We build end-of-line packing cells for food and household-goods plants.
We need our own palletizing robot arm, on its own stand and with a vacuum head, to sell from our cell catalogue.

1. Carry 210 kg at the tool face, gripper included, with its centre 240 mm beyond that face and 270 mm off its axis. The tool normally hangs plumb. Reach 3.1 m from the turning axis to the wrist's centre.
2. Serve a 1,200 × 1,000 mm pallet whose long near edge is 900 mm from the turning axis. Stack from the floor to 1.8 m, lifting each carton's top up to 300 mm above that. Serve every direction, with no dead sector.
3. Tip a carton 30° in any direction at a label reader.
4. Main axes at least 100°/s, wrist axes at least 150°/s. Return to a spot within 0.5 mm.
5. Vacuum head: 15 kg cartons, 270 × 230 mm or larger, gripped from above with three times their weight. Keep hold if a third of the head is uncovered or control power fails. Grip at least 700 mm below the tool face.
6. Tool face to ISO 9409-1-125-6-M10.
7. Our separate cabinet supplies 400 V servo feeds (size 24 B connector), data and 24 V (M23), tool signals (M12) and a 16 mm² earth lead. Air is 6 bar in 12 mm hose. All connect at one place, at most 1 m above the floor.
8. Bolt to concrete within 1.2 × 1.2 m. Weigh at most 1,800 kg complete, and be movable by a 2-tonne fork truck.
9. Work two shifts in carton dust, in halls up to 40 °C.
10. On site, the wrist must come off as a unit without disturbing the arm's main cables.
11. We plan 500 a year, at a works cost below €45,000 without the cabinet.

The designer's answer:

## What the pallet and the load ask

The farthest pallet corner lies √(1,900² + 600²) = 1,992 mm from the turning axis. The suction face sits 795 mm below the tool face, which is 240 mm from the wrist's centre. A carton's top lifted to 2.1 m therefore puts that centre at 3.14 m.

The load weighs 2.06 kN. Its centre can lie √(480² + 270²) = 551 mm from the wrist's centre, so it loads A4 and A5 with 1.13 kN m. It loads A6 with 2.06 × 0.27 = 0.56 kN m.

At full reach with the tool stretched out, the load puts 2.06 × 3.23 = 6.7 kN m on the shoulder. The arm's own weight adds an estimated 6, which makes 12.7 kN m.

## Arm layout

| Choice | Taken | Alternative, and why it loses |
|---|---|---|
| Axes | six in series | four with parallel links: the carton stays level and can't be tipped |
| Stand | 600 mm pedestal | on the floor, A5's 125° limit keeps a plumb tool's wrist below about 2.8 m |
| Shoulder | drive plus counterbalance | drive alone: 12.7 kN m against 6.8 rated |
| Wrist motors | two behind the elbow, one inside the forearm | all three behind: motors 126 square at 164 centres leave only 38 between them |
| Large links | castings | weldments: every arm would need jigging and welding, while 500 a year pay for patterns |

The shoulder stands 350 mm out and 675 mm above the base's underside. The link is 1,350 mm long and the forearm 1,400 mm. The link hangs on one side of the column, so the forearm can fold past it.

## Six drives from two motor sizes

The cost aim decides this: one 30 N m motor serves A1 to A3, and one 8 N m motor serves A4 to A6. The large motor runs to 5,500 rpm, so 100°/s allows a ratio of at most 330. Holding the shoulder wants the ratio high. A2 gets 265.

| Axis | Ratio | Needed, kN m | Rated / peak, kN m | Speed, °/s |
|---|---|---|---|---|
| A1 | 57 × 90/20 = 257 | acceleration only | 6.5 / 14 | 123 |
| A2 | 265 | 12.7 − 7.6 = 5.1 at full reach | 6.8 / 16 | 115 |
| A3 | 250 | an estimated 5.0 plumb, 5.5 stretched | 5.5 / 12 | 112 |
| A4 | 71 × 3.1 = 220 | about 1.2 | 1.3 / 2.8 | 179 |
| A5 | 77 × 3.1 = 239 | about 1.2 | 1.4 / 3 | 172 |
| A6 | 155 | 0.56 | 0.8 / 1.6 | 219 |

Cycloidal reducers with preloaded main bearings also serve as the joints, so no separate joint bearings are needed at A1 to A4 and A6. A5's fork has a second bearing on a trunnion. At full reach about 15 kN m tilts A1. The hardest-pulled of the 18 M16 screws on its smaller, 300 mm circle sees 4 × 15 / (18 × 0.3) = 11 kN, far below its preload of about 130 kN.

## Balancing the shoulder with gas

A 63 mm cylinder with a 36 mm rod has 2,099 mm² of working area. At 130 bar it pulls 27 kN with the link upright. Lowering the link draws the rod out 241 mm and drives 0.51 l of oil into two 0.99 l accumulators. The pressure rises to about 185 bar. The pull is then 39 kN on a 196 mm lever, or 7.6 kN m.

A 380 bar burst disc limits the pressure. At that pressure the cylinder pulls 80 kN. The rod's 21 mm necks then bear 231 N/mm² of about 650, and the barrel's wall about 205 of 355. The pins, the eyes and the fatigue of threads and welds still have to be worked out.

## Driving the wrist through the forearm

The A4 and A5 motors drive 25 mm tubular shafts, 1,093 mm long, which plug onto splines. A bearing in the forearm steadies each one. They turn at up to 6,850 rpm. An estimated whirling speed of 10,400 rpm is still to be tested.

A5's drive continues through a tube in the hollow A4 reducer, and A6's shaft runs inside that tube. Mitre gears turn both drives into the fork. A6 then passes three spur wheels beside the fork, because its reducer lies beyond the A5 axis.

## Turning past a full circle

A fixed stop would leave a dead sector. A lug on the column instead pushes a sliding stop along a 62 mm path each way, which allows ±185°.

## The vacuum head

Thirty cells of 20 mm at 0.6 bar hold 30 × 314 × 0.06 = 565 N. Each cell draws through a 0.6 mm throttle and leaks an estimated 2.7 l/min when open. Ten open cells take 27 of the ejector's 35 l/min. The ejector's valve is open without power, so a broken wire drops nothing. Once the air runs out, though, the carton falls. An air set therefore ships with the robot and goes into the feed hose at the cabinet: a pressure switch, a non-return valve and a 24 l tank, in that order. It isn't in the model yet. Below 5 bar the switch makes the arm set the carton down, while the tank keeps the ejector sucking. At an estimated 200 l/min of free air, the 6 s allowed for this take 20 l and lower the tank's pressure by 20 / 24 = 0.8 bar. Whether the grip lasts until then is to be tested. In a power cut the arm can't set the carton down, so the robot's manual must call for a gate lock that needs power to open, and that the controller opens only once the carton is down. From inside, the gate can always be opened by hand.

## Pieces, materials and processes

| Pieces | Material | Process, and what it asks |
|---|---|---|
| Base, column, link arm, wrist body, swing housing | ductile iron | sand casting; draft, cores, mostly 3 to 4 mm stock on machined faces |
| Forearm, drum cap, oval cover | A356 | sand casting; the forearm loads A2 and A3, and iron would weigh 2.6 times as much |
| Pedestal | S235 | sawn tube and cut plate, welded; base pads milled afterwards |
| Connector plate, brackets, stop cover | S235 | laser-cut; one bend at most |
| Cylinder body, manifold, rod eye | S355 | turned, sawn or flame-cut; barrel honed before its rear eye is welded on |
| Piston, rod guide | ductile iron | turned from continuous-cast bar |
| Pins, tool flange, piston rod, cross shafts, trailing stop | 42CrMo4 | turned or milled; rod chromed |
| Spur gears | 16MnCr5 | hobbed, case-hardened, ground |
| Long shafts, A5 tube, centre shaft | hardened shaft steel | sawn from ground stock |
| Bearing sleeves, trunnion | C45 | turned |
| Wrist gear case and motor plate, head, extension | 6061-T6 | turned, milled or cut |
| Gaskets, suction mat | NBR, foam | cut from sheet |

Motors, reducers, mitre gears, bearings, seals, accumulators, ejector and buffers are bought.

## Cables and hoses

All lines from the sockets rise through a 100 mm tube in the hollow A1 reducer. The cables for A3 to A6 loop past the shoulder and climb inside the link. Air and tool signals run outside it in two conduits. The A6 motor has its own leads, which end in two couplers on the forearm.

## Assembly and service

The turntable, shoulder, elbow and the wrist's rear half are built as units and joined in that order. The fork, with the A5 and A6 reducers, is added on the arm. The long shafts go in from behind, followed by their motors. The counterbalance is pinned in and then charged. Oil, cables and the connector plate come last.

To change the wrist, the fitter frees the tool's hoses and takes off the tool, opens the two couplers, takes out the leads' split grommet and undoes sixteen M8 screws. The wrist then slides off the splines. The A6 motor comes with it.

## Check against the brief

| Target | Verdict |
|---|---|
| 210 kg | to be tested; plumb work leaves A3 an estimated 0.5 of its 5.5 kN m, too little to rely on until the parts are weighed; see also A2 to A4 below |
| 3.1 m reach | met to the rounding: 3,095 mm, as A2 stops 5° short of level |
| Pallet and stack | met: about 2.3 m available at the 1,992 mm corner; at the near edge A5 uses 121 of 125° high up, and A3 63 of 65° at floor level |
| No dead sector | met: 370° |
| 30° tip | met with the forearm level at the reader: A5 goes from 60 to 120 of its 125°, A4 30 of 350° each way |
| Speeds | met for a second at a time: lowest 112 and 172°/s |
| 0.5 mm return | to be tested |
| Carton grip | met: 565 N is 3.8 times 15 kg; head 240 × 200 mm |
| A third uncovered | to be tested; 377 N by calculation |
| Power failure | met by the normally open valve, while air lasts |
| Grip depth | met: 795 mm |
| Tool face, supplies | met: six M10 on 125 mm, 160 mm spigot; all sockets on one plate, about 0.7 m above the floor |
| Floor space | met: 910 × 1,050 mm; the anchors' pull in an emergency stop has to be worked out |
| Mass, fork truck | estimated 1,500 kg, to be weighed; the base has two fork tunnels, but the folded arm's centre of gravity must be worked out and compared with the truck's load centre |
| 40 °C | estimated 253 bar after a fast stroke, under the 380 bar disc; to be tested, and the A6 motor's heat in the closed forearm to be worked out |
| Dust, two shifts | to be tested; the lives of reducers and bearings are still to be calculated |
| Wrist change | met: sixteen screws and two couplers; the main cables stay clamped |
| Cost | not costed, which must be done before release; two motor sizes, castings and stock sections serve it |

Known weak spots:
- With the link upright and the full load held level behind it, A2 needs an estimated 6.5 to 6.9 kN m against 6.8. A3 needs about all of its 5.5 kN m with the tool stretched out, and A4 about 1.2 of its 1.3. All three stay open until these moments are worked out from weighed parts; if they are too high, A2 and A4 need a higher ratio and A3 a larger reducer.
- The buffers stop only a slow overrun. At full speed and reach the load alone carries ½ × 210 × 7.7² = 6.2 kJ, and A1's buffer takes about 0.5 kJ. The controller must prevent such a hit, and for that A1 to A3 need, before release, a safety-rated limit on position and speed, independent of the motion program, that brakes them to a stop before the buffers. The braking angles under full load have to be worked out and measured, and may cost speed near the ends of travel. One board reads all six resolvers, so a second, independent measure of position has to be worked out too. The model still lacks this safety-rated limit.
- The tool hoses loop about 375 mm below the tool face, so the head can't enter a deep, narrow box.
- The link's counterbalance ear is thick and hard to feed in casting. The first castings are X-rayed there.

design.py (build123d, millimetres) builds the pieces and their assembly, and ends with product, the parts list, where each made piece names the folder of its shop programs. Its other words: bodies: what moves as one, the first standing still; joins: how the copies of a body hold; joints: a tree, each at 0 in the pose drawn; stops: copies that meet at the end of a range; loops: pins that close a linkage; couples: gears, screws, belts and cables; followers: pushed along until they touch; order: each copy with the way it comes from, and how far; show: about six seconds of the product at work; stands: false if it is held, hung or bolted down; mounted: what a wall, door or bench holds; pushed: stays until it is moved on; yearly: how many are made in a year; spec: the ratings, loads, sizes and flows of such a product; drives: what moves each axis; tools: tool points with their payload; harnesses: wires and cables with their ends, holds and runs, cut to length. Part 1 of 5:

FILE: design.py
"""Six-axis palletizing robot, 210 kg at 3.1 m, on its pedestal, with a vacuum head on an extension."""

import math
from collections import namedtuple
from functools import cache

from build123d import *


# ---------------------------------------------------------------- axes and pose
# Each link is drawn in its own frame with the link arm upright and the forearm level: x forward, y to the left, z up.
PEDESTAL_HEIGHT = 600
SHOULDER_OUT, SHOULDER_UP = 350, 675
LINK_LENGTH = 1350
FOREARM_LENGTH, FOREARM_DROP = 1400, 41
FLANGE_OUT = 240
A1, A2, A3 = 16, 2, 7
A5, A6 = 90 - A2 - A3, A1

BASE = Pos(0, 0, PEDESTAL_HEIGHT) * Rot(0, 0, -90)
COLUMN = BASE * Rot(0, 0, A1)
LINK = COLUMN * Pos(SHOULDER_OUT, 0, SHOULDER_UP) * Rot(0, A2, 0)
ARM = LINK * Pos(0, 0, LINK_LENGTH) * Rot(0, A3, 0)
WRIST = ARM * Pos(FOREARM_LENGTH, 0, -FOREARM_DROP)
SWING = WRIST * Rot(0, A5, 0)
FLANGE = SWING * Rot(A6, 0, 0)
TOOL = FLANGE * Pos(FLANGE_OUT, 0, 0) * Rot(0, -90, 0)  # z up, zero on the flange's face

# ---------------------------------------------------------------- drawing aids
CENTRE = ((0, 0),)
PITCH = {3: 0.5, 4: 0.7, 5: 0.8, 6: 1, 8: 1.25, 10: 1.5, 12: 1.75, 16: 2, 20: 2.5, 24: 3}
CLEARANCE = {3: 3.4, 4: 4.5, 5: 5.5, 6: 6.6, 8: 9, 10: 11, 12: 13.5, 16: 17.5, 20: 22, 24: 26}
HEAD = {3: 5.5, 4: 7, 5: 8.5, 6: 10, 8: 13, 10: 16, 12: 18, 16: 24}  # ISO 4762
STOCK = 4  # on the machined faces of castings
DRAFT = 0.04  # slope of cast walls, a little over 2 degrees
PLAY = 0.04  # off the shaft, in pilots and slip fits
TIGHT = 0.03  # press fits
SNUG = 0.012  # seats of ball bearings, k5 and M7
SHRUNK = 0.02  # a hub warmed to 150 C slides on
GASKET, SQUEEZED = 1, 0.8  # rubber sheet, free and fitted
LEAD = 0.5  # lead-in chamfers
RING_LEAD = 1.5, 2.6  # wide and long, where an O-ring enters a milled bore: 30 degrees, the flattest chamfer mill
SEAL_LEAD = 1.5, 4  # the same on turned pieces, 20 degrees

# A machined feature: way is the side that the tool comes from, level the face's coordinate on that axis,
# and spots are given on the other two axes in their order. cored: the hole that is there before; tilt: about y; sealed: an O-ring enters it.
Cut = namedtuple("Cut", "kind way level d depth spots cored pitch tilt sealed", defaults=(CENTRE, 0, 0, 0, False))
# A set of screws: the heads lie at level and look along way; grip is what they clamp.
Screws = namedtuple("Screws", "size length way level grip spots")
# Where a fitting with a stud stands.
Seat = namedtuple("Seat", "way level spot turn tilt", defaults=(0, 0))
Key = namedtuple("Key", "width height length sunk")  # DIN 6885 A
Gear = namedtuple("Gear", "module teeth width")
Wave = namedtuple("Wave", "bore d fitted strip turns")  # a wave spring


def sign(way):
    return 1 if way[0] == "+" else -1


def opposite(way):
    return ("-" if way[0] == "+" else "+") + way[1]


def point(way, level, spot=(0, 0)):
    place = list(spot)
    place.insert("XYZ".index(way[1]), level)
    return Vector(*place)


def side(way, level, spot=(0, 0)):
    """The plane at level that looks along way."""
    return Plane(point(way, level, spot), (0, 1, 0) if way[1] == "X" else (1, 0, 0), point(way, sign(way)))


def on(way, level, spot=(0, 0), turn=0, tilt=0):
    """Places a piece with its z along way."""
    return Rot(0, tilt, 0) * side(way, level, spot).location * Rot(0, 0, turn)


def polar(radius, angle, centre=(0, 0)):
    return centre[0] + radius * math.cos(math.radians(angle)), centre[1] + radius * math.sin(math.radians(angle))


def ring(d, count, start=0, centre=(0, 0), group=(0,)):
    """Spots on a bolt circle, singly or in groups."""
    return tuple(polar(d / 2, start + 360 * k / count + off, centre) for k in range(count) for off in group)


def corners(a, b, centre=(0, 0)):
    return tuple((centre[0] + i * a, centre[1] + j * b) for i, j in ((1, 1), (-1, 1), (-1, -1), (1, -1)))


def faced(way, level, d, spots=CENTRE, cored=0, stock=STOCK + 1, tilt=0):
    return Cut("face", way, level + sign(way) * stock, d, stock, spots, cored, tilt=tilt)


def planed(way, level, a, b, d=20, stock=STOCK + 1):
    """A flat between two corners of the cutter's path."""
    return Cut("pocket", way, level + sign(way) * stock, d, stock, (a, b))


def piloted(way, level, d, depth, spots=CENTRE, cored=0, sealed=False):
    """The H7 seat for a motor's or reducer's pilot."""
    return Cut("bore", way, level, d, depth, spots, cored, sealed=sealed)


def holed(seat, thread, depth, d, wall, pitch=0):
    """A thread, and a hole from it through the wall."""
    return [Cut("tap", seat.way, seat.level, thread, depth, (seat.spot,), pitch=pitch), Cut("drill", seat.way, seat.level, d, wall, (seat.spot,))]


def oil_port(seat, wall):
    """For a taper plug, which seals in its thread and needs no spot face."""
    return holed(seat._replace(level=seat.level + 3 * sign(seat.way)), 16, 16 if wall > 16 else wall + 9, 10, wall + 3, 1.5)[:1 + (wall > 16)]


def gauge_hole(seat, wall):
    return holed(seat, 8, 13, 8 - PITCH[8], wall + 1)


def notch(way, level, spot):
    """The 90 degree notch into which a zeroing cartridge's pin drops."""
    return Cut("notch", way, level, 8, 4, (spot,))


def mirrored(spots):
    """Spots as a piece sees them that stands on a +Y or -X face."""
    return tuple((u, -v) for u, v in spots)


def seated(seat, d, thread, depth, pitch=0, stock=STOCK + 1):
    """A spot face with a thread in its middle."""
    return [faced(seat.way, seat.level, d, (seat.spot,), stock=stock, tilt=seat.tilt), Cut("tap", seat.way, seat.level, thread, depth, (seat.spot,), pitch=pitch, tilt=seat.tilt)]


def flanked(seat, way, level):
    """A buffer's seat, milled with the side of a cutter that comes along y, and its thread."""
    ends = [(Rot(0, seat.tilt, 0) * Pos(seat.spot[0] + math.copysign(1, seat.spot[0]) * off, 0, seat.level + sign(seat.way) * 10)).position for off in (4 - BUFFER_D / 2, 60)]
    return [Cut("slot", way, level, 20, BUFFER_D + 4, tuple((p.X, p.Z) for p in ends)), Cut("tap", seat.way, seat.level, 8, 13, (seat.spot,), tilt=seat.tilt)]


def passed(screws, sunk=0):
    """Clearance holes for a set of screws, counterbored if sunk."""
    top = screws.level + sign(screws.way) * sunk
    holes = [Cut("drill", screws.way, top, CLEARANCE[screws.size], screws.grip + sunk + 1, screws.spots)]
    return holes + [Cut("sink", screws.way, top, HEAD[screws.size] + 1, sunk, screws.spots)] if sunk else holes


def tapped(screws, through=0):
    """The threads that a set of screws goes into: blind, or through a wall."""
    depth = (through or screws.length - screws.grip) + 2 * PITCH[screws.size]
    return Cut("tap", screws.way, screws.level - sign(screws.way) * screws.grip, screws.size, depth, screws.spots)


def cutter(cut):
    """What one feature takes away below z = 0."""
    r, pitch = cut.d / 2, cut.pitch or PITCH.get(cut.d, 0)
    if cut.kind == "tap":
        core, floor = r - pitch / 2, -cut.depth - 2 * pitch
        wall = [(r, 0), (r, -cut.depth), (core, -cut.depth), (core, floor), (0, floor - 0.36 * core)]
    elif cut.kind == "back":  # a ring behind a flange
        return spun([(cut.cored / 2, 0), (r, 0), (r, -cut.depth), (cut.cored / 2, -cut.depth)])
    elif cut.kind in ("bore", "ream"):
        wide, long = RING_LEAD if cut.sealed else (LEAD, LEAD)
        wall = [(r + wide, 0), (r, -long), (r, -cut.depth), (0, -cut.depth)]
    elif cut.kind == "notch":
        return spun([(0, 1), (r + 1, 1), (1, 1 - r), (1, -cut.depth), (0, -cut.depth - 0.36)])
    else:
        wall = [(r, 0), (r, -cut.depth), (0, -cut.depth - 0.36 * r * (cut.kind == "drill"))]
    return spun([(0, 0), *wall])


def pocket(cut):
    """A cutter of d covers the rectangle, or runs along the line, between two spots."""
    plane = side(cut.way, cut.level)
    a, b = (plane.to_local_coords(point(cut.way, cut.level, spot)) for spot in cut.spots)
    size = abs(a.X - b.X) + cut.d, abs(a.Y - b.Y) + cut.d
    with BuildSketch(plane) as mouth, Locations((a + b) / 2):
        if cut.kind == "pocket" and min(size) > cut.d + 0.01:
            RectangleRounded(*size, cut.d / 2)
        else:
            SlotCenterToCenter((b - a).length, cut.d, rotation=math.degrees(math.atan2(b.Y - a.Y, b.X - a.X)))
    return Solid.extrude(mouth.sketch.face(), plane.z_dir * -cut.depth)


def join(*bodies, blend=0):
    """Adds bodies to the part that is being built, with a fillet where they meet it."""
    add(bodies, clean=False)
    if blend:
        fillet(edges(Select.NEW), blend)


def remove(*bodies):
    add(bodies, clean=False, mode=Mode.SUBTRACT)


def machine(cuts, place=Location()):
    """Takes machined features out of the part that is being built, one kind after the other."""
    for kinds in (("face", "pocket", "slot", "back"), ("sink",), ("bore", "ream"), ("drill", "notch"), ("tap",)):
        chosen = [cut for cut in cuts if cut.kind in kinds]
        tools = [pocket(cut) for cut in chosen if cut.kind in ("pocket", "slot")]
        tools += [cutter(cut).moved(on(cut.way, cut.level, spot, tilt=cut.tilt)) for cut in chosen if cut.kind not in ("pocket", "slot") for spot in cut.spots]
        if tools:
            remove(*(tool.moved(place) for tool in tools))


def outline(points):
    """A face through (x, y) or (x, y, corner radius)."""
    face = Face(Wire.make_polygon([p[:2] for p in points]))
    for p in points:
        if len(p) > 2 and p[2]:
            face = face.fillet_2d(p[2], [face.vertices().sort_by_distance((*p[:2], 0))[0]])
    return face


def spun(profile, place=Location()):
    """A solid of revolution about z through (radius, z) or (radius, z, corner radius)."""
    return Solid.revolve(Plane.XZ * outline(profile), 360, Axis.Z).moved(place)


def stepped(steps, inside=False, sealed=None):
    """(radius, z) along turned steps (start, (d, to), (d, to), ...), with a lead-in on each outer corner; a long one on the diameter that is sealed."""
    z, line, way = steps[0], [], -1 if inside else 1
    sizes = [d for d, _ in steps[1:]]
    for k, (d, to) in enumerate(steps[1:]):
        r, (wide, long) = d / 2, SEAL_LEAD if d == sealed else (LEAD, LEAD)
        first = d and (k == 0 or way * (d - sizes[k - 1]) >= 2 * LEAD)
        last = d and (k == len(sizes) - 1 or way * (d - sizes[k + 1]) >= 2 * LEAD)
        line += [(r - way * wide, z), (r, z + long)] if first else [(r, z)]
        line += [(r, to - long), (r - way * wide, to)] if last else [(r, to)]
        z = to
    return list(dict.fromkeys(line))


def turned(outside, inside=None, sealed=None):
    """A stepped round body along z, with a stepped bore if there is one (0 where it is solid)."""
    back = stepped(inside, True) if inside else [(0, outside[0]), (0, outside[-1][1])]
    return spun(stepped(outside, sealed=sealed) + back[::-1])


def blended(plane, points):
    """A closed section through (u, v, reach): each corner is rounded off over its reach."""
    spots, curves, ends = [plane.from_local_coords(p[:2]) for p in points], [], []
    for k in range(len(points)):
        a, b = spots[k - 1], spots[k]
        share = min(1 / (b - a).length, 0.97 / max(points[k - 1][2] + points[k][2], 1))
        ends.append((a + (b - a) * share * points[k - 1][2], b + (a - b) * share * points[k][2]))
    for k, (a, b) in enumerate(ends):
        curves.append(Edge.make_line(a, b))
        if points[k][2]:
            c = ends[(k + 1) % len(ends)][0]
            curves.append(Edge.make_bezier(b, b + (spots[k] - b) * 0.56, c + (spots[k] - c) * 0.56, c))
    return Wire(curves)


def lofted(section, rows, count=26):
    """A smooth body through rows, taken at even steps on curves that never overshoot them."""
    steps = [math.hypot(b[0] - a[0], max(abs(v - u) for u, v in zip(a[1:3], b[1:3]))) for a, b in zip(rows, rows[1:])]
    rates = [[(v - u) / h for u, v in zip(a, b)] for a, b, h in zip(rows, rows[1:], steps)]
    slopes = [rates[0], *([2 * p * q / (p + q) if p * q > 0 else 0 for p, q in zip(a, b)] for a, b in zip(rates, rates[1:])), rates[-1]]
    wires = []
    for i in range(count):
        s, k = i * sum(steps) / (count - 1), 0
        while k < len(steps) - 1 and s > steps[k]:
            s, k = s - steps[k], k + 1
        t, h = s / steps[k], steps[k]
        wires.append(section(*((1 + 2 * t) * (1 - t) ** 2 * a + t * (1 - t) ** 2 * h * p + t * t * (3 - 2 * t) * b + t * t * (t - 1) * h * q
                               for a, b, p, q in zip(rows[k], rows[k + 1], slopes[k], slopes[k + 1]))))
    return Solid.make_loft(wires)


def inset(points, by):
    """An outline (u, v, reach) moved inward all round."""
    area = sum(a[0] * b[1] - a[1] * b[0] for a, b in zip(points, [*points[1:], points[0]]))
    moved = []
    for a, b, c in zip([points[-1], *points[:-1]], points, [*points[1:], points[0]]):
        m, n = (Vector(p[1] - q[1], q[0] - p[0]).normalized() * math.copysign(1, area) for p, q in ((a, b), (b, c)))
        shift = (m + n) * (by / (1 + m.dot(n)))
        moved.append((b[0] + shift.X, b[1] + shift.Y, b[2]))
    return moved


def pad(way, start, end, points, edge=0, draft=DRAFT):
    """A cast lug or pad that tapers from start to end along way; its outline is given like spots, and its top edge is rounded."""
    flip = side(way, 0).y_dir.dot(point(way, 0, (0, 1)))
    points = [(u, v * flip, reach) for u, v, reach in points]
    body = Solid.make_loft([blended(side(way, start), points), blended(side(way, end), inset(points, abs(end - start) * draft))], True)
    return body.fillet(edge, body.faces().sort_by(Axis((0, 0, 0), side(way, 0).z_dir))[-1].edges()) if edge else body


def oblong(u0, u1, v0, v1, reach):
    return [(u0, v0, reach), (u1, v0, reach), (u1, v1, reach), (u0, v1, reach)]


def lug(axis, low, high, points, edge=0):
    """A pad on both sides of the parting, which is at 0 on the axis."""
    return pad("-" + axis, 0, low, points, edge).fuse(pad("+" + axis, 0, high, points, edge))


def boss(way, start, end, d, spot=(0, 0), edge=3):
    """A round cast boss, d across at its end."""
    high = abs(end - start)
    return spun([(0, 0), (d / 2 + DRAFT * high, 0), (d / 2, high, edge), (0, high)], on(way, start, spot))


def tube_section(x, z0, z1, y0, y1, reach):
    """Across x, from nearly square to round, with draft from y = 0."""
    return blended(Plane.YZ.offset(x), [(0, z0, 0), (y1, z0 + y1 * DRAFT / 2, reach), (y1, z1 - y1 * DRAFT / 2, reach),
                                        (0, z1, 0), (y0, z1 + y0 * DRAFT / 2, reach), (y0, z0 - y0 * DRAFT / 2, reach)])


# ---------------------------------------------------------------- castings: outer bodies and the rooms in them
SHOULDER = (SHOULDER_OUT, SHOULDER_UP)
ELBOW = (0, LINK_LENGTH)
STUD_BOSS, BUFFER_D, BUFFER_HEIGHT = 30, 50, 30
FOOT_D, FOOT_FACE, FOOT_RING, FOOT_SCREWS = 490, 262, 24, 18
# Each axis is zeroed where the sprung pin of its cartridge, pushed by the probe, drops into a notch in the neighbouring link
GAUGE_REACH, LONG_REACH, GAUGE_GAP = 28, 50, 3  # from a cartridge's seat to the notched face; the pin at rest stands off by the gap
A2_ZERO, A3_ZERO = 70, -55  # the joints' angles at their notches; A5's is 90, the others' 0

BASE_HALF, BASE_PLATE, BASE_TOP = 415, 32, 222
BASE_WALL, BASE_ROOF, BASE_PADS = 14, 186, 205
BASE_ROWS = [(20, 388, 392, 265), (110, 328, 388, 225), (180, 272, 384, 190), (198, 254, 377, 180), (206, 238, 365, 170), (209, 220, 348, 160)]  # z, half length, half width, corner
FORK_WINDOW = (212, 356, 112, 180)  # y and z of the fork-lift tunnels
PANEL_X, PANEL_Z = -392, 100  # connector face
TOWER, TOWER_TOP = (-388, -280, -156, 156), 304  # houses the A1 stop
DOG_AT, DOG_SEAT, DOG_SILL = -332, 242, 264  # the trailing stop's track: its middle, its floor, and the top of its front wall
DOG_WIDTH, DOG_LENGTH, DOG_TRAVEL, DOG_BUFFER = 55.5, 70, 62, 30
TRACK = DOG_WIDTH + 0.5, DOG_LENGTH + 2 * (DOG_TRAVEL + DOG_BUFFER)
A1_CARTRIDGE, GAUGE_POST = Seat("-Y", -FOOT_D / 2 - GAUGE_REACH, (0, 246)), 260
BASE_CLAMP = Seat("-Z", PANEL_Z + 36, (-215, 0))


def stud_boss(seat, high, d=STUD_BOSS):
    """The cast boss under a fitting."""
    return boss(seat.way, seat.level - sign(seat.way) * high, seat.level + sign(seat.way) * STOCK, d, seat.spot)


def base_section(z, length, width, reach):
    return blended(Plane.XY.offset(z), oblong(-length, length, -width, width, reach))


def base_plan():
    quarter = [(BASE_HALF - 18, 170, 25), (BASE_HALF, 225, 25), (BASE_HALF, 305, 25), (325, BASE_HALF, 25), (215, BASE_HALF, 25), (160, BASE_HALF - 12, 25)]
    half = quarter + [(-x, y, r) for x, y, r in quarter[::-1]]
    return half + [(x, -y, r) for x, y, r in half[::-1]]


@cache
def base_skin():
    with BuildPart() as skin:
        add(pad("+Z", -STOCK, BASE_PLATE + 2, base_plan(), 4))
        join(lofted(base_section, BASE_ROWS, 24), blend=6)
        join(boss("+Z", 200, BASE_TOP + STOCK, 384), blend=8)
        join(pad("+Z", 20, 196, oblong(PANEL_X - 7, -200, -150, 150, 14), 8, DRAFT / 2))  # connector box
        join(pad("+Z", 22, TOWER_TOP + STOCK, oblong(*TOWER, 16), 3, DRAFT / 2))
        remove(pad("-Z", TOWER_TOP + 10, DOG_SEAT + STOCK, inset([(*p, 14) for p in corners(TRACK[0] / 2, TRACK[1] / 2, (DOG_AT, 0))], 3), 4, DRAFT / 2))
        join(pad("+Z", 190, GAUGE_POST, oblong(-19, 19, A1_CARTRIDGE.level - 6, -FOOT_D / 2 - 5, 6), 3))
        remove(pad("-Z", 240, 112, [(228, -58, 16), (420, -135, 16), (420, 135, 16), (228, 58, 16)], 8))  # front pocket
    return skin.part


def fork_tunnels():
    y0, y1, z0, z1 = FORK_WINDOW
    return [pad("+X", -400, 400, oblong(way * y0, way * y1, z0, z1, 16), draft=0) for way in (1, -1)]


def panel_window():
    return pad("-X", -215, PANEL_X - 30, oblong(-118, 118, PANEL_Z - 40, PANEL_Z + 62, 15), draft=0)


@cache
def base_room():
    wall, (y0, _, z0, _) = BASE_WALL, FORK_WINDOW
    with BuildPart() as room:
        add(lofted(base_section, [(-40, 372, 378, 258), (20, 366, 378, 251), (110, 310, 374, 211), (BASE_ROOF - STOCK, 254, 370, 176)], 14))
        remove(pad("-Z", 240, 112 - wall, [(212, -70, 20), (430, -156, 16), (430, 156, 16), (212, 70, 20)], 10))
        remove(*(pad("-Z", 240, z0 - wall, oblong(-450, 450, way * (y0 - wall - 4), way * 450, 30), 18) for way in (1, -1)))
        join(panel_window(), boss("+Z", 150, BASE_TOP + 40, 136))
        join(pad("+Z", 150, DOG_SEAT - 16, oblong(-368, -296, -102, 102, 10), 5))  # cores out the tower
        remove(stud_boss(BASE_CLAMP, 60))
        for half in ((BASE_PADS, 430), (430, BASE_PADS)):  # relieved between the four corner pads
            join(pad("+Z", -30, 3, oblong(-half[0], half[0], -half[1], half[1], 5)))
    return room.part


STOP_LUG = [(230, -22.5, 0), (290, -16.5, 5), (290, 16.5, 5), (230, 22.5, 0)]  # its flanks meet the trailing stop flat
COLUMN_WALL, DECK = 14, 510
A2_FACE, A2_MOTOR_FACE, RECESS_D = -4, 25, 292
A1_MOTOR_AT = (-165, 0)
GEAR_BEARING, GEAR_BEARING_AT = (120, 150, 16), 478  # 61824, above the A1 centre wheel, in the underside of the deck
REAR_PIVOT, PIVOT_FACE = (-435, 630), -195
BOX_AT, BOX_FACE = (-415, 615), 158
BRACKET_AT, BRACKET_FACE = (0, 375), -252
TRUNK_CLAMP = Seat("-X", -512, (0, 632), 90)
A2_CABLE_CLAMP = Seat("+Y", 212, (60, 580))
A2_GAUGE = 243, 3  # radius and angle on the link arm
A2_NOTCH = notch("-Y", A2_FACE - STOCK, polar(A2_GAUGE[0], A2_GAUGE[1] - A2_ZERO, SHOULDER))
NOTCH_LUG = [(*polar(r, A2_GAUGE[1] - A2_ZERO + angle, SHOULDER), reach) for r, angle, reach in ((196, -9, 0), (256, -3.5, 8), (256, 3.5, 8), (196, 9, 0))]
A2_ANVIL = [(205, 390, 0), (326, 400, 0), (326, 445, 0), (205, 445, 0)]  # the front A2 buffer lands on it
LEDGE_RIB = [(90, 495, 0), (175, 495, 0), (140, 605, 0), (90, 602, 0)]  # under the rear buffer's ledge
TAIL_PAD, TAIL_PAD_HOLES = (-458, -402, -166, 104), ((-430, -140), (-430, 78))
COLUMN_EARTH = Seat("+Z", 712, (-430, -80))  # on that pad
FOOT_SEAM = 368
COLUMN_ROWS = [  # x, bottom, top, right side, left side at top, middle and bottom
    (-506, 614, 650, -160, 88, 94, 88), (-496, 588, 679, -177, 106, 113, 106), (-470, 558, 701, -186, 118, 126, 118), (-430, 528, 706, -188, 125, 134, 125),
    (-300, 455, 697, -188, 145, 160, 148), (-230, 425, 699, -187, 152, 175, 160), (-90, 402, 718, -182, 158, 200, 188), (30, 396, 760, -175, 150, 208, 196),
    (120, 396, 820, -165, 132, 202, 186), (240, 406, 876, -125, 104, 184, 160), (350, 446, 896, -50, 90, 166, 142), (450, 498, 872, -40, 88, 152, 134),
    (510, 543, 826, -40, 92, 142, 130), (550, 593, 767, -40, 96, 131, 123), (566, 634, 717, -40, 96, 117, 111), (570, 660, 690, -40, 94, 104, 99)]


def column_section(x, z0, z1, right, top, middle, bottom):
    fall = min(1, (z1 - z0) / 200) * DRAFT
    return blended(Plane.YZ.offset(x), [(0, z0, 0), (bottom, z0 + bottom * fall, 55), (middle, 0.58 * z0 + 0.42 * z1, 150), (top, z1 - top * fall, 22),
                                        (0, z1, 0), (right, z1 + right * fall, 22), (right, z0 - right * fall, 30)])


def shoulder_scoop(grown=0):
    """The room in which the link arm's hub and its stop lugs turn."""
    rim = [(318, 330, 8), (700, 330, 8), (700, 1000, 8), (130, 1000, 8), (20, 760, 90), (42, 604, 12), (138, 618, 12), (172, 476, 110), (318, 455, 10)]
    return pad("+Y", -260, A2_FACE - STOCK + grown, inset(rim, -10 - grown), 5)


@cache
def column_skin():
    foot = FOOT_D / 2
    with BuildPart() as skin:
        add(lofted(column_section, COLUMN_ROWS, 36))
        join(spun([(0, FOOT_FACE - STOCK), (foot, FOOT_FACE - STOCK), (foot, 425, 70), (150, 512), (0, 512)], Rot(0, 0, 170)), blend=16)
        join(lug("Y", -12, 12, NOTCH_LUG, 2), lug("Y", -74, 8, A2_ANVIL, 4))
        remove(spun([(foot + 2, FOOT_SEAM - 7), (foot - 2, FOOT_SEAM), (foot + 2, FOOT_SEAM + 7)], Rot(0, 0, 170)))
        join(lug("Y", *TAIL_PAD[2:], oblong(*TAIL_PAD[:2], 680, COLUMN_EARTH.level + 9, 5), 3))
        remove(shoulder_scoop(), boss("-Y", 230, A2_MOTOR_FACE + STOCK, RECESS_D, SHOULDER, 6))
        remove(spun([(0, -20), (86, -20), (85, 0), (87, 40), (0, 40)], on("+Y", 0, SHOULDER)))
        join(boss("-Y", -120, PIVOT_FACE - STOCK, 108, REAR_PIVOT), stud_boss(TRUNK_CLAMP, 30), stud_boss(A2_CABLE_CLAMP, 28),
             pad("+Y", 90, BOX_FACE + STOCK, oblong(BOX_AT[0] - 25, BOX_AT[0] + 35, BOX_AT[1] - 74, BOX_AT[1] + 74, 14), 3),
             pad("-Y", -230, BRACKET_FACE - STOCK, oblong(-46, 46, BRACKET_AT[1] - 17, BRACKET_AT[1] + 17, 12), 3),
             pad("+Z", FOOT_FACE + 6, FOOT_FACE + 60, STOP_LUG, 3, 0))
        window = pad("-X", foot + 10, foot - 28, oblong(-18, 18, FOOT_FACE + FOOT_RING, FOOT_FACE + 72, 8), 3, 0)
        remove(*(window.rotate(Axis.Z, 360 * (k + 0.5) / FOOT_SCREWS) for k in range(FOOT_SCREWS)))
    return skin.part


def column_opening(top=900):
    return pad("+Z", 640, top, [(-345, 0, 0), (-340, -142, 60), (84, -142, 40), (88, 0, 0), (84, 116, 40), (-340, 116, 60)], draft=0)


@cache
def column_room():
    wall = COLUMN_WALL
    rows = [(x, z0 + wall * 1.2, z1 - wall * 1.2, min(right + wall, -30), *(y - wall for y in left)) for x, z0, z1, right, *left in COLUMN_ROWS[2:-3]]
    with BuildPart() as room:
        add(lofted(column_section, [(-486, 606, 664, -160, 94, 100, 94), *rows, (540, 608, 756, -30, 82, 118, 110), (554, 655, 700, -30, 84, 106, 102)], 28))
        join(column_opening(), pad("+Y", 90, 250, [(-290, 655, 35), (40, 675, 45), (-95, 512, 40)]))  # the second is the side window
        remove(Solid.make_box(700, 600, 300, Plane((-600, -300, DECK + STOCK - 300))))
        remove(spun([(0, 300), (242, 300), (242, 420, 40), (160, 500, 20), (0, 500)], Rot(0, 0, 180)))  # round the gear chamber
        remove(shoulder_scoop(wall + 2) - boss("+Z", DECK, 1100, 136))
        remove(pad("-Y", A2_BUFFERS[1].spot[1] + 9, A2_BUFFERS[1].spot[1] - 9, LEDGE_RIB))
        remove(boss("-Y", 230, -20, RECESS_D + 2 * wall, SHOULDER), boss("+Y", -220, -158, 112, REAR_PIVOT, 8))
    return room.part


@cache
def gear_room():
    """The A1 gear chamber in the column's foot."""
    with BuildPart() as room:
        add(spun([(0, FOOT_FACE - 40), (206, FOOT_FACE - 40), (206, 350), (226, 365, 10), (226, 412, 30), (156, 481, 15), (96, 481), (90, GEAR_BEARING_AT), (0, GEAR_BEARING_AT)]))
        join(Solid.make_loft([tube_section(x, z, 477, -155, 135, 8) for x, z in ((-285, 463), (-235, 443), (-150, 429), (-40, 429))], True))
    return room.part


HUB_FACE, HUB_D, A3_FACE = -10, 420, -195
LINK_WALL = 12
EAR_AT, CYLINDER_Y, EAR_FACE, EAR_GAP = (-205, 18), -265, -335, 38.2
HEAD_RECESS, HEAD_FLOOR = 244, -228
HUB_CLAMP, HEAD_CLAMP = Seat("-Y", -234, (0, 40), 90), Seat("-Y", HEAD_FLOOR, (0, LINK_LENGTH - 80), 90)
LINK_HOSE_CLAMPS = Seat("-Y", -422, (0, 190), 90), Seat("-Y", -436, (0, 1000), 90)
# The A2 and A3 buffers touch a good degree past the controller's limits.
LINK_RIB = -16, -68
A2_BUFFERS = Seat("-Z", -17, (241, sum(LINK_RIB) / 2)), Seat("-Z", 0, (-244, sum(LINK_RIB) / 2), tilt=44)
LUG_BACKING = [(-205, LINK_LENGTH - 365, 0), (-236, LINK_LENGTH - 270, 20), (-236, LINK_LENGTH - 110, 0), (-205, LINK_LENGTH - 110, 0)]  # thickens the wall under the A3 stop lug
CORE_HOLE, LINK_EARTH = Seat("+Y", -205.7, (0, 930)), Seat("-Y", -228, (85, 40))
LINK_ROWS = [  # z, half width, half width of the outer strip, inner face, outer edge, outer strip
    (-50, 208, 112, -170, -268, -352), (60, 201, 102, -158, -280, -370), (200, 182, 86, -160, -297, -392), (340, 161, 72, -186, -314, -411),
    (520, 140, 60, -196, -330, -426), (740, 126, 54, -202, -338, -432), (950, 127, 56, -206, -335, -416), (1140, 143, 72, -206, -320, -378),
    (1270, 162, 100, -203, -303, -341), (1350, 168, 116, -202, -292, -319), (1420, 153, 110, -202, -285, -304), (1470, 118, 85, -202, -280, -296),
    (1500, 76, 54, -203, -276, -289), (1514, 36, 25, -208, -268, -277), (1518, 12, 8, -216, -260, -264)]


def link_section(z, half, strip, inner, edge, outer):
    right = [(half, inner - half * DRAFT / 2, 20), (half, edge, 30), (strip, outer + strip * DRAFT / 2, 30)]
    return blended(Plane.XY.offset(z), [(0, inner, 0), *right, (0, outer, 0), *((-x, y, r) for x, y, r in right[::-1])])


@cache
def link_skin():
    hub = HUB_D / 2
    arch = [(-260, -80, 5), (-260, 10, 5), (-140, 10, 30), (-60, 92, 70), (100, 92, 70), (225, -15, 5), (225, -80, 5)]
    rib = [(150, -22, 0), (269, -22, 4), (269, 26, 30), (*polar(228, 32), 45), (*polar(232, 62), 55), (*polar(232, 92), 55),
           (*polar(244, 113), 25), (*polar(303, 123), 25), (*polar(298, 137), 8), (*polar(150, 138), 0)]
    with BuildPart() as skin:
        add(lofted(link_section, LINK_ROWS, 44))
        remove(pad("-Y", -140, -400, arch, draft=0))
        join(spun([(0, -STOCK), (hub, -STOCK), (hub + 2, 130, 200), (hub - 12, 196, 30), (0, 212)], on("-Y", HUB_FACE, turn=-90)))
        join(pad("-Y", *LINK_RIB, rib, 3))  # carries both A2 buffers
        join(pad("+X", 90, 166, oblong(-175, -135, -162, -95, 14), 12))  # lug under the hub
        join(pad("-Y", -206, EAR_FACE - STOCK, [(-268, -44, 58), (-142, -44, 56), (-124, 90, 20), (-150, 190, 20), (-268, 62, 45)], 10))  # counterbalance ear
        join(boss("+Y", -230, A3_FACE + STOCK, 280, ELBOW), stud_boss(HUB_CLAMP, 25), stud_boss(LINK_EARTH, 22), *(stud_boss(seat, 42) for seat in LINK_HOSE_CLAMPS),
             pad("-Y", -208, -240, [(-42, LINK_LENGTH + 150, 0), (42, LINK_LENGTH + 150, 0), (0, LINK_LENGTH + 232, 36)], 5))  # the last is the zeroing lug
        join(pad("+Y", -215, -122, oblong(-26, 26, LINK_LENGTH - 240, LINK_LENGTH - 172, 10), 5), blend=10)  # A3 stop lug
    return skin.part


@cache
def link_room():
    wall = LINK_WALL
    rows = [(z, half - wall, strip - wall / 2, inner - wall, edge + wall / 2, outer + wall) for z, half, strip, inner, edge, outer in LINK_ROWS[:8]]
    with BuildPart() as room:
        add(lofted(link_section, [(-90, *rows[0][1:]), *rows[1:], (1205, 136, 78, -218, -305, -348)], 22))
        remove(spun([(0, 0), (HUB_D / 2 + 6, 0), (HUB_D / 2 + 6, 200, 30), (70, 230), (0, 230)], on("-Y", HUB_FACE, turn=-90)))
        remove(pad("-Y", -150, -400, oblong(-300, -136, -120, 150, 30), draft=0))
        remove(pad("+X", -200, 200, LUG_BACKING, draft=0))
        join(pad("+X", -290, -156, oblong(CYLINDER_Y - 15, CYLINDER_Y + 15, -90, 132, 8), 4, 0))  # the ear's slot
        join(pad("+Z", 1150, LINK_LENGTH - 80, oblong(-52, 52, -322, -238, 28), draft=0))  # cable way into the head
        join(boss("+Y", -420, HEAD_FLOOR - STOCK, HEAD_RECESS - 6, ELBOW, 8), boss("+Y", -240, -150, 50, CORE_HOLE.spot))
    return room.part


@cache
def hub_room():
    """The A2 reducer's chamber in the link arm's hub."""
    return spun([(0, -40), (188, -40), (188, 40), (156, 40), (156, 78), (194, 90, 8), (186, 180, 25), (0, 197)], on("-Y", HUB_FACE))


ARM_TAIL, WRIST_FACE = -190, -430  # the second from the wrist centre
ARM_NOSE, ARM_D = FOREARM_LENGTH + WRIST_FACE, 236
ARM_WALL = 12
BARREL_FACE, BARREL_FLOOR, A3_MOTOR_FACE = -145, -80, 70
ARM_AXIS = (0, -FOREARM_DROP)
ARM_CLAMP, TAIL_CLAMP, ARM_HOSE_CLAMP = Seat("+Z", 108, (285, -45), 90), Seat("+Y", 82, (0, 134)), Seat("+Z", 94, (365, -55), 90)
ARM_RIB = -176
A3_BUFFERS = [Seat(way, -48 * sign(way), (205, ARM_RIB + BUFFER_D / 2 + 1), tilt=tilt) for way, tilt in (("-Z", 22), ("+Z", -57))]
ARM_EARTH = Seat("+Y", 86, (165, 55))
STAY_AT, STAY_FACE = (850, -FOREARM_DROP), 122
GROMMET = Seat("+Y", 122, (450, -FOREARM_DROP))
PAIR_CLAMP = Seat("+Y", 114, (320, -12), 90)
SIGHT_CAP = Seat("-Y", -69, (-154, 118))  # closes the hole through which the rear couplings are greased
A3_GAUGE = 190
A3_CARTRIDGE = Seat("-Y", -238, (0, LINK_LENGTH + A3_GAUGE))
A3_NOTCH = notch("-Y", A3_CARTRIDGE.level + LONG_REACH, polar(A3_GAUGE, 90 + A3_ZERO))
STEADY_AT, STEADY_WIDTH, STEADY_BEARING = 318, 12, (25, 37, 7)  # the webs that hold the long shafts' middle bearings
ARM_ROWS = [  # x, bottom, top, right, left, corner
    (ARM_TAIL - STOCK, -206, 152, -70, 68, 14), (-100, -199, 163, -72, 68, 16), (0, -192, 170, -78, 68, 22), (140, -183, 144, -102, 72, 48),
    (240, -173, 116, -115, 94, 78), (340, -165, 96, -118, 110, 102), (480, -160, 80, -118, 117, 116), (620, -159, 77, -118, 118, 118),
    (ARM_NOSE + STOCK, -159, 77, -118, 118, 118)]


@cache
def arm_skin():
    rib = [(*polar(140, -5), 0), (*polar(244, -12.5), 8), (*polar(222, 17), 50), (*polar(244, 47.5), 8), (*polar(140, 40), 0)]
    with BuildPart() as skin:
        add(lofted(tube_section, ARM_ROWS, 24))
        join(boss("-Y", -20, BARREL_FACE - STOCK, 316), blend=25)
        join(pad("-Y", 1, ARM_RIB, rib, 4, DRAFT / 2))  # carries both A3 buffers
        remove(pad("+Y", ARM_RIB - 6, ARM_RIB + 18, [(*polar(165, 4), 8), (*polar(206, 1), 8), (*polar(200, 17), 40), (*polar(206, 30), 8), (*polar(165, 30), 8), (*polar(166, 17), 40)], 5))
        join(pad("+Y", 30, A3_MOTOR_FACE + STOCK, oblong(-104, 104, -104, 104, 20), 3), stud_boss(GROMMET, 20, 68),
             pad("+Y", 100, STAY_FACE + STOCK, oblong(STAY_AT[0] - 34, STAY_AT[0] + 34, STAY_AT[1] - 17, STAY_AT[1] + 17, 12), 3),
             *(pad("-Y", 1, y - 18, oblong(x - 19, x + 19, level - 40, level + STOCK + 1, 4), 3) for _, level, (x, y), *_ in (ARM_CLAMP, ARM_HOSE_CLAMP)),
             stud_boss(TAIL_CLAMP, 22), stud_boss(PAIR_CLAMP, 22), stud_boss(ARM_EARTH, 22), lug("Y", -54, 54, oblong(ARM_TAIL + 3, ARM_TAIL + 52, 135, 199, 6), 5),
             lug("Y", -50, 50, oblong(190, 226, 90, 165, 6), 5))  # the last two are the load pads
        join(boss("-Y", -118, A3_NOTCH.level, 20, A3_NOTCH.spots[0]))
    return skin.part


@cache
def arm_room():
    wall = ARM_WALL
    rows = [(x, z0 + wall, z1 - wall, y0 + wall, y1 - wall - 8 * (x < 150), max(reach - wall, 10)) for x, z0, z1, y0, y1, reach in ARM_ROWS]
    with BuildPart() as room:
        add(lofted(tube_section, [(ARM_TAIL + 20, *rows[0][1:]), *rows[1:-1], (ARM_NOSE - 30, *rows[-1][1:])], 22))
        join(spun([(0, -60), (96, -60), (96, 90), (0, 94)], on("+X", ARM_NOSE, ARM_AXIS)), boss("+Y", 20, A3_MOTOR_FACE + 50, 166))
        remove(boss("+Y", BARREL_FACE, BARREL_FLOOR + 14, 276, edge=8))
        for low, high in ((10, 110), (-180, -92)):
            remove(lug("Y", -125, 125, oblong(STEADY_AT - STEADY_WIDTH / 2 - 1, STEADY_AT + STEADY_WIDTH / 2 + 1, low, high, 4)))
    return room.part


@cache
def barrel_room():
    """The A3 reducer's chamber in the forearm."""
    return boss("+Y", BARREL_FACE - 30, BARREL_FLOOR, 246, edge=5)


NOSE_HALF, NECK_FACE, NECK_FLANGE, NECK_FLANGE_D = 43, -240, 18, 166
NECK_ROWS = [(-228, 61, 61, 61), (-190, 58, 56, 54), (-130, 51, 41, 34), (-90, 49, 40, 26), (-50, 54, 40, 16), (0, 68, 40, 12),
             (34, 59, 40, 12), (56, 39, 39, 12), (65, 20, 35, 12), (68, 7, 29, 12)]  # x, half height, half width, corner


@cache
def wrist_skin():
    rim, front = NECK_FLANGE_D / 2, NECK_FACE + NECK_FLANGE
    with BuildPart() as skin:
        add(lofted(tube_section, [(x, -high, high, -wide, wide, reach) for x, high, wide, reach in NECK_ROWS], 28))
        join(spun([(0, NECK_FACE - STOCK - 0.5), (rim, NECK_FACE - STOCK + 2), (rim, front + 1.5, 2), (0, front + 3.5)], on("+X", 0, turn=20)))
        join(*(boss(way, sign(way) * 25, sign(way) * (NOSE_HALF + 3), 124, edge=2) for way in ("+Y", "-Y")))
    return skin.part


@cache
def wrist_room():
    with BuildPart() as room:
        add(spun([(0, -312), (32, -310), (32, -16, 4), (0, -16)], on("+X", 0)))
        join(boss("+Y", -12, NOSE_HALF + 40, 52))
    return room.part


FORK_HALF, CROTCH = 46, 72
SWING_FACE, COVER_FACE, DRUM_FACE, DRUM_D = 192, -104, 150, 240
LAY_SHAFT = (106, 0)
A5_GAUGE, NECK_FLANK = 114, -40.5
A5_CARTRIDGE = Seat("-Y", NECK_FLANK - GAUGE_REACH, (0, -A5_GAUGE))
A4_CARTRIDGE, A6_CARTRIDGE = Seat("+X", NECK_FACE - 2 + GAUGE_REACH, polar(94, 60)), Seat("-X", SWING_FACE, (0, -88))
OVAL = (88, 73)  # radii of the cover about A5 and about the lay shaft
SWING_ROWS = [(-102, 10, -84, 70, 10), (-97, 32, -94, 76, 18), (-80, 63, -100, 80, 26), (-48, 90, -101, 84, 32), (0, 102, -101, 90, 36),
              (60, 102, -101, 102, 48), (120, 101, -101, 106, 78), (165, 100, -100, 101, 98), (SWING_FACE + 3, 98, -98, 98, 98)]  # x, half height, right, left, corner


def swing_section(x, high, y0, y1, reach):
    lean = high * DRAFT / 2
    return blended(Plane.YZ.offset(x), [(y0, 0, 0), (y0 + lean, -high, reach), (y1 - lean, -high, reach), (y1, 0, 0), (y1 - lean, high, reach), (y0 + lean, high, reach)])


def oval(less=0):
    """The outline of the wrist's gear cover."""
    big, small = OVAL[0] - less, OVAL[1] - less
    angle = math.degrees(math.acos((big - small) / LAY_SHAFT[0]))
    a, b, c, d = polar(big, angle), polar(big, -angle), polar(small, -angle, LAY_SHAFT), polar(small, angle, LAY_SHAFT)
    return Wire([Edge.make_three_point_arc(a, (-big, 0), b), Edge.make_line(b, c), Edge.make_three_point_arc(c, polar(small, 0, LAY_SHAFT), d), Edge.make_line(d, a)])


def gap_section(z, floor, half, reach):
    return blended(Plane.XY.offset(z), [(-150, -half, 0), (floor, -half, reach), (floor, half, reach), (-150, half, 0)])


def fork_gap():
    """The fork's gap, flared so that the neck swings 125 degrees each way; half a degree further the neck's buffers meet it."""
    rows = [(14, CROTCH + 8, FORK_HALF, 14), (50, CROTCH + 35, FORK_HALF + 1, 24), (135, CROTCH + 96, FORK_HALF + 3, 34)]
    return lofted(gap_section, [*((-z, *rest) for z, *rest in rows[::-1]), (0, CROTCH, FORK_HALF, 12), *rows], 21)


@cache
def swing_skin():
    with BuildPart() as skin:
        add(lofted(swing_section, SWING_ROWS, 26))
        join(spun([(0, 30), (DRUM_D / 2 - 28, 30), (DRUM_D / 2, 66, 25), (DRUM_D / 2, DRUM_FACE + 3), (0, DRUM_FACE + 3)], on("+Y", 0, turn=180)), blend=10)
        join(Solid.extrude(side("-Y", -40) * Face(oval()), (0, COVER_FACE + 37, 0)))
        join(pad("-Z", -80, -A5_GAUGE - 14, oblong(-17, 17, A5_CARTRIDGE.level - STOCK, -30, 6), 3))  # zeroing lug
        remove(fork_gap())
    return skin.part


@cache
def swing_room():
    """The cored seats along A5, the lay shaft and A6."""
    with BuildPart() as room:
        add(spun([(0, -150), (59, -150), (58, GEAR_FLOOR - 4, 3), (51, GEAR_FLOOR - 4), (51, 44), (81, 44), (81, DRUM_SEAT + 3), (100, DRUM_SEAT + 3, 3), (100, 200), (0, 200)], on("+Y", 0)))
        join(spun([(0, -148), (56, -148), (53, GEAR_FLOOR - 3, 4), (18, GEAR_FLOOR - 3), (18, -11, 4), (0, -11)], on("+Y", 0, LAY_SHAFT)))
        join(spun([(0, 102), (20, 102, 4), (20, SWING_FACE - 47), (66, SWING_FACE - 47, 4), (66, SWING_FACE + 70), (0, SWING_FACE + 70)], on("+X", 0)))
    return room.part


# ---------------------------------------------------------------- screws and keys
# Class 12.9, set with a sealing thread locker, as are all studs and the piston rod. Metal faces round oil get flange sealant
FOOT_CIRCLE = 458
MAIN_CIRCLE, MAIN_PILOT, MAIN_FLANGE = 215, 180, 14  # IEC 60072 flange FF215
SMALL_CIRCLE, SMALL_PILOT, SMALL_FLANGE = 130, 110, 12  # IEC 60072 flange FF130
SHAFT_OFFSET = 82
WRIST_SHAFTS = ((0, SHAFT_OFFSET), (0, -SHAFT_OFFSET))  # A4 above, A5 below
TAIL_MOTORS = tuple((0, z - FOREARM_DROP) for _, z in WRIST_SHAFTS)
PLATE_BACK, PLATE_FRONT, CASE_FLOOR, CASE_FRONT = -435, -398, -328, -306  # the wrist's input gearbox
CASE_SEAT = 50  # from an A2 or A3 reducer's carrier face to its case's flange face
DRUM_SEAT, GEAR_FLOOR, A6_FACE = 100, -80, 220
MANIFOLD = (366, 412)  # along the cylinder from its rear pivot
EYE_HALF, GLAND_FLANGE = 42, 18
BOX = (130, 200, 38)
BOX_FLOOR, BOARD_Z, BOARD_SIZE = 7, 15, (100, 90, 1.6)
TOOL_PLATE, TUBE_END, FOOT_PLATE, POST, HEAD_LID, CHAMBER, MAT = 14, -690, 10, 45, 10, 24, 15
LID_TOP = TUBE_END - FOOT_PLATE - POST
HEAD_SIZE = (240, 200)
POSTS = corners(42, 62)

BASE_BOLTS = Screws(24, 65, "+Z", BASE_PLATE + 4, BASE_PLATE + 4, corners(380, 272) + corners(300, 364))
BASE_PINS = ((246, 390), (-246, -390))
PANEL_SCREWS = Screws(6, 16, "-X", PANEL_X - 5, 5, corners(130, 62, (0, PANEL_Z + 11)) + ((0, PANEL_Z - 51), (0, PANEL_Z + 73)))
A1_CARRIER_SCREWS = Screws(16, 60, "-Z", BASE_ROOF, BASE_TOP - BASE_ROOF, ring(300, 18, 10))
TOWER_SCREWS = Screws(6, 16, "+Z", TOWER_TOP + 4, 4, (*corners(20, 138, (DOG_AT - 3, 0)), (-371, 0)))
A1_CASE_SCREWS = Screws(16, 70, "-Z", FOOT_FACE - 30, 30, ring(FOOT_CIRCLE, FOOT_SCREWS, 10))
A1_MOTOR_SCREWS = Screws(12, 30, "+Z", DECK + MAIN_FLANGE, MAIN_FLANGE, ring(MAIN_CIRCLE, 4, 45, A1_MOTOR_AT))
WHEEL_SEAT = 450  # of the A1 centre wheel
WHEEL_SCREWS = Screws(8, 25, "+Z", 15, 15, ring(162, 6))
A2_CARRIER_SCREWS = Screws(16, 50, "+Y", A2_MOTOR_FACE, A2_MOTOR_FACE - A2_FACE, ring(244, 4, 0, SHOULDER, (-21, -7, 7, 21)))
A2_CASE_SCREWS = Screws(12, 50, "+Y", A2_FACE - CASE_SEAT + 30, 30, ring(352, 24, 7.5))
A2_MOTOR_SCREWS = Screws(12, 35, "+Y", A2_MOTOR_FACE + MAIN_FLANGE, MAIN_FLANGE, ring(MAIN_CIRCLE, 4, 45, SHOULDER))
A3_CARRIER_SCREWS = Screws(16, 60, "-Y", HEAD_FLOOR, A3_FACE - HEAD_FLOOR, ring(180, 3, 90, ELBOW, (-27, -9, 9, 27)))
A3_CASE_SCREWS = Screws(12, 50, "-Y", BARREL_FACE - 30, 30, ring(290, 20, 9))
A3_MOTOR_SCREWS = Screws(12, 35, "+Y", A3_MOTOR_FACE + MAIN_FLANGE, MAIN_FLANGE, ring(MAIN_CIRCLE, 4, 45))
TAIL_SCREWS = Screws(8, 30, "-X", ARM_TAIL - SMALL_FLANGE, SMALL_FLANGE, sum((ring(SMALL_CIRCLE, 4, 45, at) for at in TAIL_MOTORS), ()))
A6_MOTOR_SCREWS = Screws(8, 30, "-X", PLATE_BACK - SMALL_FLANGE, SMALL_FLANGE, ring(SMALL_CIRCLE, 4, 45))
WRIST_SCREWS = Screws(8, 160, "+X", WRIST_FACE + 144, 144, ring(216, 4, 0, group=(18, 36, 54, 72)))
GEARBOX_SCREWS = Screws(8, 130, "+X", WRIST_SCREWS.level, WRIST_SCREWS.level - PLATE_FRONT, ring(216, 2))  # keep the wrist together on the bench
GEARBOX_PINS = ring(176, 2)  # a round pin, and a flat-sided one
NECK_SCREWS = Screws(10, 35, "+X", NECK_FACE + NECK_FLANGE, NECK_FLANGE, ring(144, 2, group=(-44, -22, 0, 22, 44)))
HOLDER_SCREWS = Screws(6, 20, "+X", A4_CARTRIDGE.level, A4_CARTRIDGE.level - NECK_SCREWS.level, (polar(73, 66), polar(73, 80)))
A5_CARRIER_SCREWS = Screws(12, 90, "+Y", NOSE_HALF + 75, 75, ring(104, 3, group=(-23, 0, 23)))  # hold 3860 N m by friction; the brake gives 3580
A5_PIN_ANGLE = 60
A5_PIN = ring(104, 1, A5_PIN_ANGLE)  # the spigot centres the carrier, and one flat-sided pin clocks it
A5_CASE_SCREWS = Screws(8, 35, "+Y", DRUM_SEAT + 20, 20, ring(188, 12, 15))
TRUNNION_SCREWS = Screws(8, 40, "-Y", -NOSE_HALF - 28, 28, ring(66, 1, group=(-100, -50, 0, 50, 100)))

LAY_SCREWS = Screws(4, 10, "-Y", GEAR_FLOOR + 4, 4, ring(56, 3, 60, LAY_SHAFT))
IDLER_SCREWS, IDLER_PINS = Screws(6, 20, "-Y", GEAR_FLOOR - 8, 8, ring(88, 1, 0, LAY_SHAFT, (-120, 120))), ring(88, 1, 0, LAY_SHAFT, (-60, 60))
CENTRE_START = -396  # of the A6 centre shaft
CENTRE_SCREW = Screws(4, 12, "-X", CENTRE_START - 3.5, 3.5, CENTRE)
CAP_SCREWS = Screws(6, 20, "+Y", DRUM_FACE + 9, 9, ring(224, 8, 22.5))
COVER_SCREWS = Screws(6, 20, "-Y", COVER_FACE - 10, 10, (*ring(152, 1, group=(-150, -90, 90, 150)), *ring(127, 1, 0, LAY_SHAFT, (-35, 35)), (78, 67), (78, -67)))
A6_CASE_SCREWS = Screws(8, 30, "+X", SWING_FACE + 16, 16, ring(170, 12, 15))
FLANGE_PIN_ANGLE = 90
FLANGE_CIRCLE = ring(98, 18, FLANGE_PIN_ANGLE)
FLANGE_PIN = FLANGE_CIRCLE[:1]  # the spigot centres the flange, and one flat-sided pin clocks it
FLANGE_SCREWS = Screws(8, 25, "+X", A6_FACE + 11, 11, FLANGE_CIRCLE[1:])  # hold 3000 N m by friction; the brake gives 2325
TOOL_SCREWS = Screws(10, 30, "+X", FLANGE_OUT + TOOL_PLATE, TOOL_PLATE, ring(125, 6))  # ISO 9409-1-125-6-M10
TOOL_PIN, TOOL_PILOT, TOOL_SPIGOT = ring(125, 1, FLANGE_PIN_ANGLE), 80, 160
PIVOT_SCREWS = Screws(12, 35, "-Y", PIVOT_FACE - 14, 14, ring(84, 4, 45, REAR_PIVOT))
EAR_SCREWS = Screws(8, 20, "-Y", EAR_FACE - 8, 8, ring(62, 4, 45, EAR_AT))
EYE_SCREWS = Screws(6, 16, "-Y", -EYE_HALF - 6, 6, ring(97, 4, 45))
GLAND_SCREWS = Screws(8, 35, "+X", MANIFOLD[1] + GLAND_FLANGE, GLAND_FLANGE, ring(86, 6))
BRACKET_SCREWS = Screws(8, 20, "-Y", BRACKET_FACE - 10, 10, ring(40, 2, 0, BRACKET_AT))
STAY_SCREWS = Screws(8, 25, "+Y", STAY_FACE + 10, 10, ring(36, 2, 0, STAY_AT))
BOX_SCREWS = Screws(6, 20, "+Y", BOX_FACE + BOX_FLOOR, BOX_FLOOR, ring(116, 2, 90, BOX_AT))
BOARD_SCREWS = Screws(3, 14, "+Z", BOARD_Z + BOARD_SIZE[2], BOARD_Z + BOARD_SIZE[2] - BOX_FLOOR, corners(45, 22))
BOX_LID_SCREWS = Screws(4, 12, "+Z", BOX[2] + SQUEEZED + 2, SQUEEZED + 2, corners(60, 85) + ring(120, 2))
FOOT_PLATE_SCREWS = Screws(8, 25, "+Z", TUBE_END, FOOT_PLATE, POSTS)
POST_SCREWS = Screws(8, 25, "-Z", LID_TOP - HEAD_LID, HEAD_LID, POSTS)
HEAD_SCREWS = Screws(6, 20, "+Z", LID_TOP, HEAD_LID + SQUEEZED, corners(111, 91) + ring(222, 2) + ring(182, 2, 90))

MAIN_KEY, TUBE_KEY, FINE_KEY = Key(10, 8, 40, 5), Key(6, 4, 14, 2.5), Key(4, 4, 12, 2.5)
SPLINE, SPLINE_PLAY = Gear(1, 17, 18), 0.04  # involute, on the wrist's motors and pinions


def seen(screws, place):
    """A set of screws in the coordinates of a piece that stands at place."""
    back = place.inverse()
    heads = [(back * Pos(point(screws.way, screws.level, spot))).position for spot in screws.spots]
    up = (back * Pos(point(screws.way, screws.level + sign(screws.way), screws.spots[0]))).position - heads[0]
    return screws._replace(way="+Z" if up.Z > 0 else "-Z", level=round(heads[0].Z, 3), spots=tuple((p.X, p.Y) for p in heads))


def keyway(key, d, middle):
    """A closed keyway on the +x side of a shaft along z."""
    run = (key.length - key.width) / 2
    return Cut("pocket", "+X", d / 2, key.width, key.sunk, ((0, middle - run), (0, middle + run)))


def key_place(key, d, middle):
    return on("+X", d / 2 - key.sunk, (0, middle), 90)


def hub_depth(key, d):
    return d / 2 + key.height - key.sunk + 0.3


def hub_keyway(key, d, start, end):
    return Solid.make_box(hub_depth(key, d), key.width, end - start, Plane((0, -key.width / 2, start)))


@cache
def make_key(key):
    with BuildPart() as part:
        with BuildSketch():
            SlotOverall(key.length, key.width)
        extrude(amount=key.height)
    return part.part


def hexagon(flats, start, end):
    return Solid.extrude(Pos(0, 0, start) * outline(ring(flats / math.cos(math.pi / 6), 6)), (0, 0, end - start))


def rod(d, start, end, spot=(0, 0)):
    return Solid.make_cylinder(d / 2, end - start, Plane((*spot, start)))


def plate(points, start, end):
    return Solid.extrude(Pos(0, 0, start) * outline(points), (0, 0, end - start))


def centred(length, width, corner=0):
    return oblong(-length / 2, length / 2, -width / 2, width / 2, corner)


@cache
def make_screw(size, length):
    head = HEAD[size] / 2
    with BuildPart() as part:
        add(spun([(0, -length), (size / 2 - LEAD, -length), (size / 2, LEAD - length), (size / 2, 0), (head, 0), (head, 0.9 * size), (head - 0.1 * size, size), (0, size)]))
        remove(hexagon(round(0.8 * size), 0.45 * size, size))
    return part.part


def make_base_bolt():
    with BuildPart() as part:
        add(hexagon(36, 0, 15))
        add(spun([(0, 0), (21, 0), (21, 13), (17.5, 15), (0, 15)]), mode=Mode.INTERSECT)
        add(turned((-BASE_BOLTS.length, (BASE_BOLTS.size, 1))))
    return part.part


@cache
def make_ring(bore, d, width):
    """Washers, spacers, retaining rings and needle bushes."""
    with BuildPart() as part:
        with BuildSketch():
            Circle(d / 2)
            Circle(bore / 2, mode=Mode.SUBTRACT)
        extrude(amount=width)
    return part.part


@cache
def make_round(outside, inside=None, cuts=(), sealed=None):
    """A turned piece, with what is drilled and milled in it afterwards."""
    with BuildPart() as part:
        add(turned(outside, inside, sealed))
        machine(cuts)
    return part.part


def make_dowel(d, length):
    return make_round((0, (d, length)))


@cache
def make_o_ring(bore, cord):
    with BuildPart() as part:
        Torus((bore + cord) / 2, cord / 2)
    return part.part
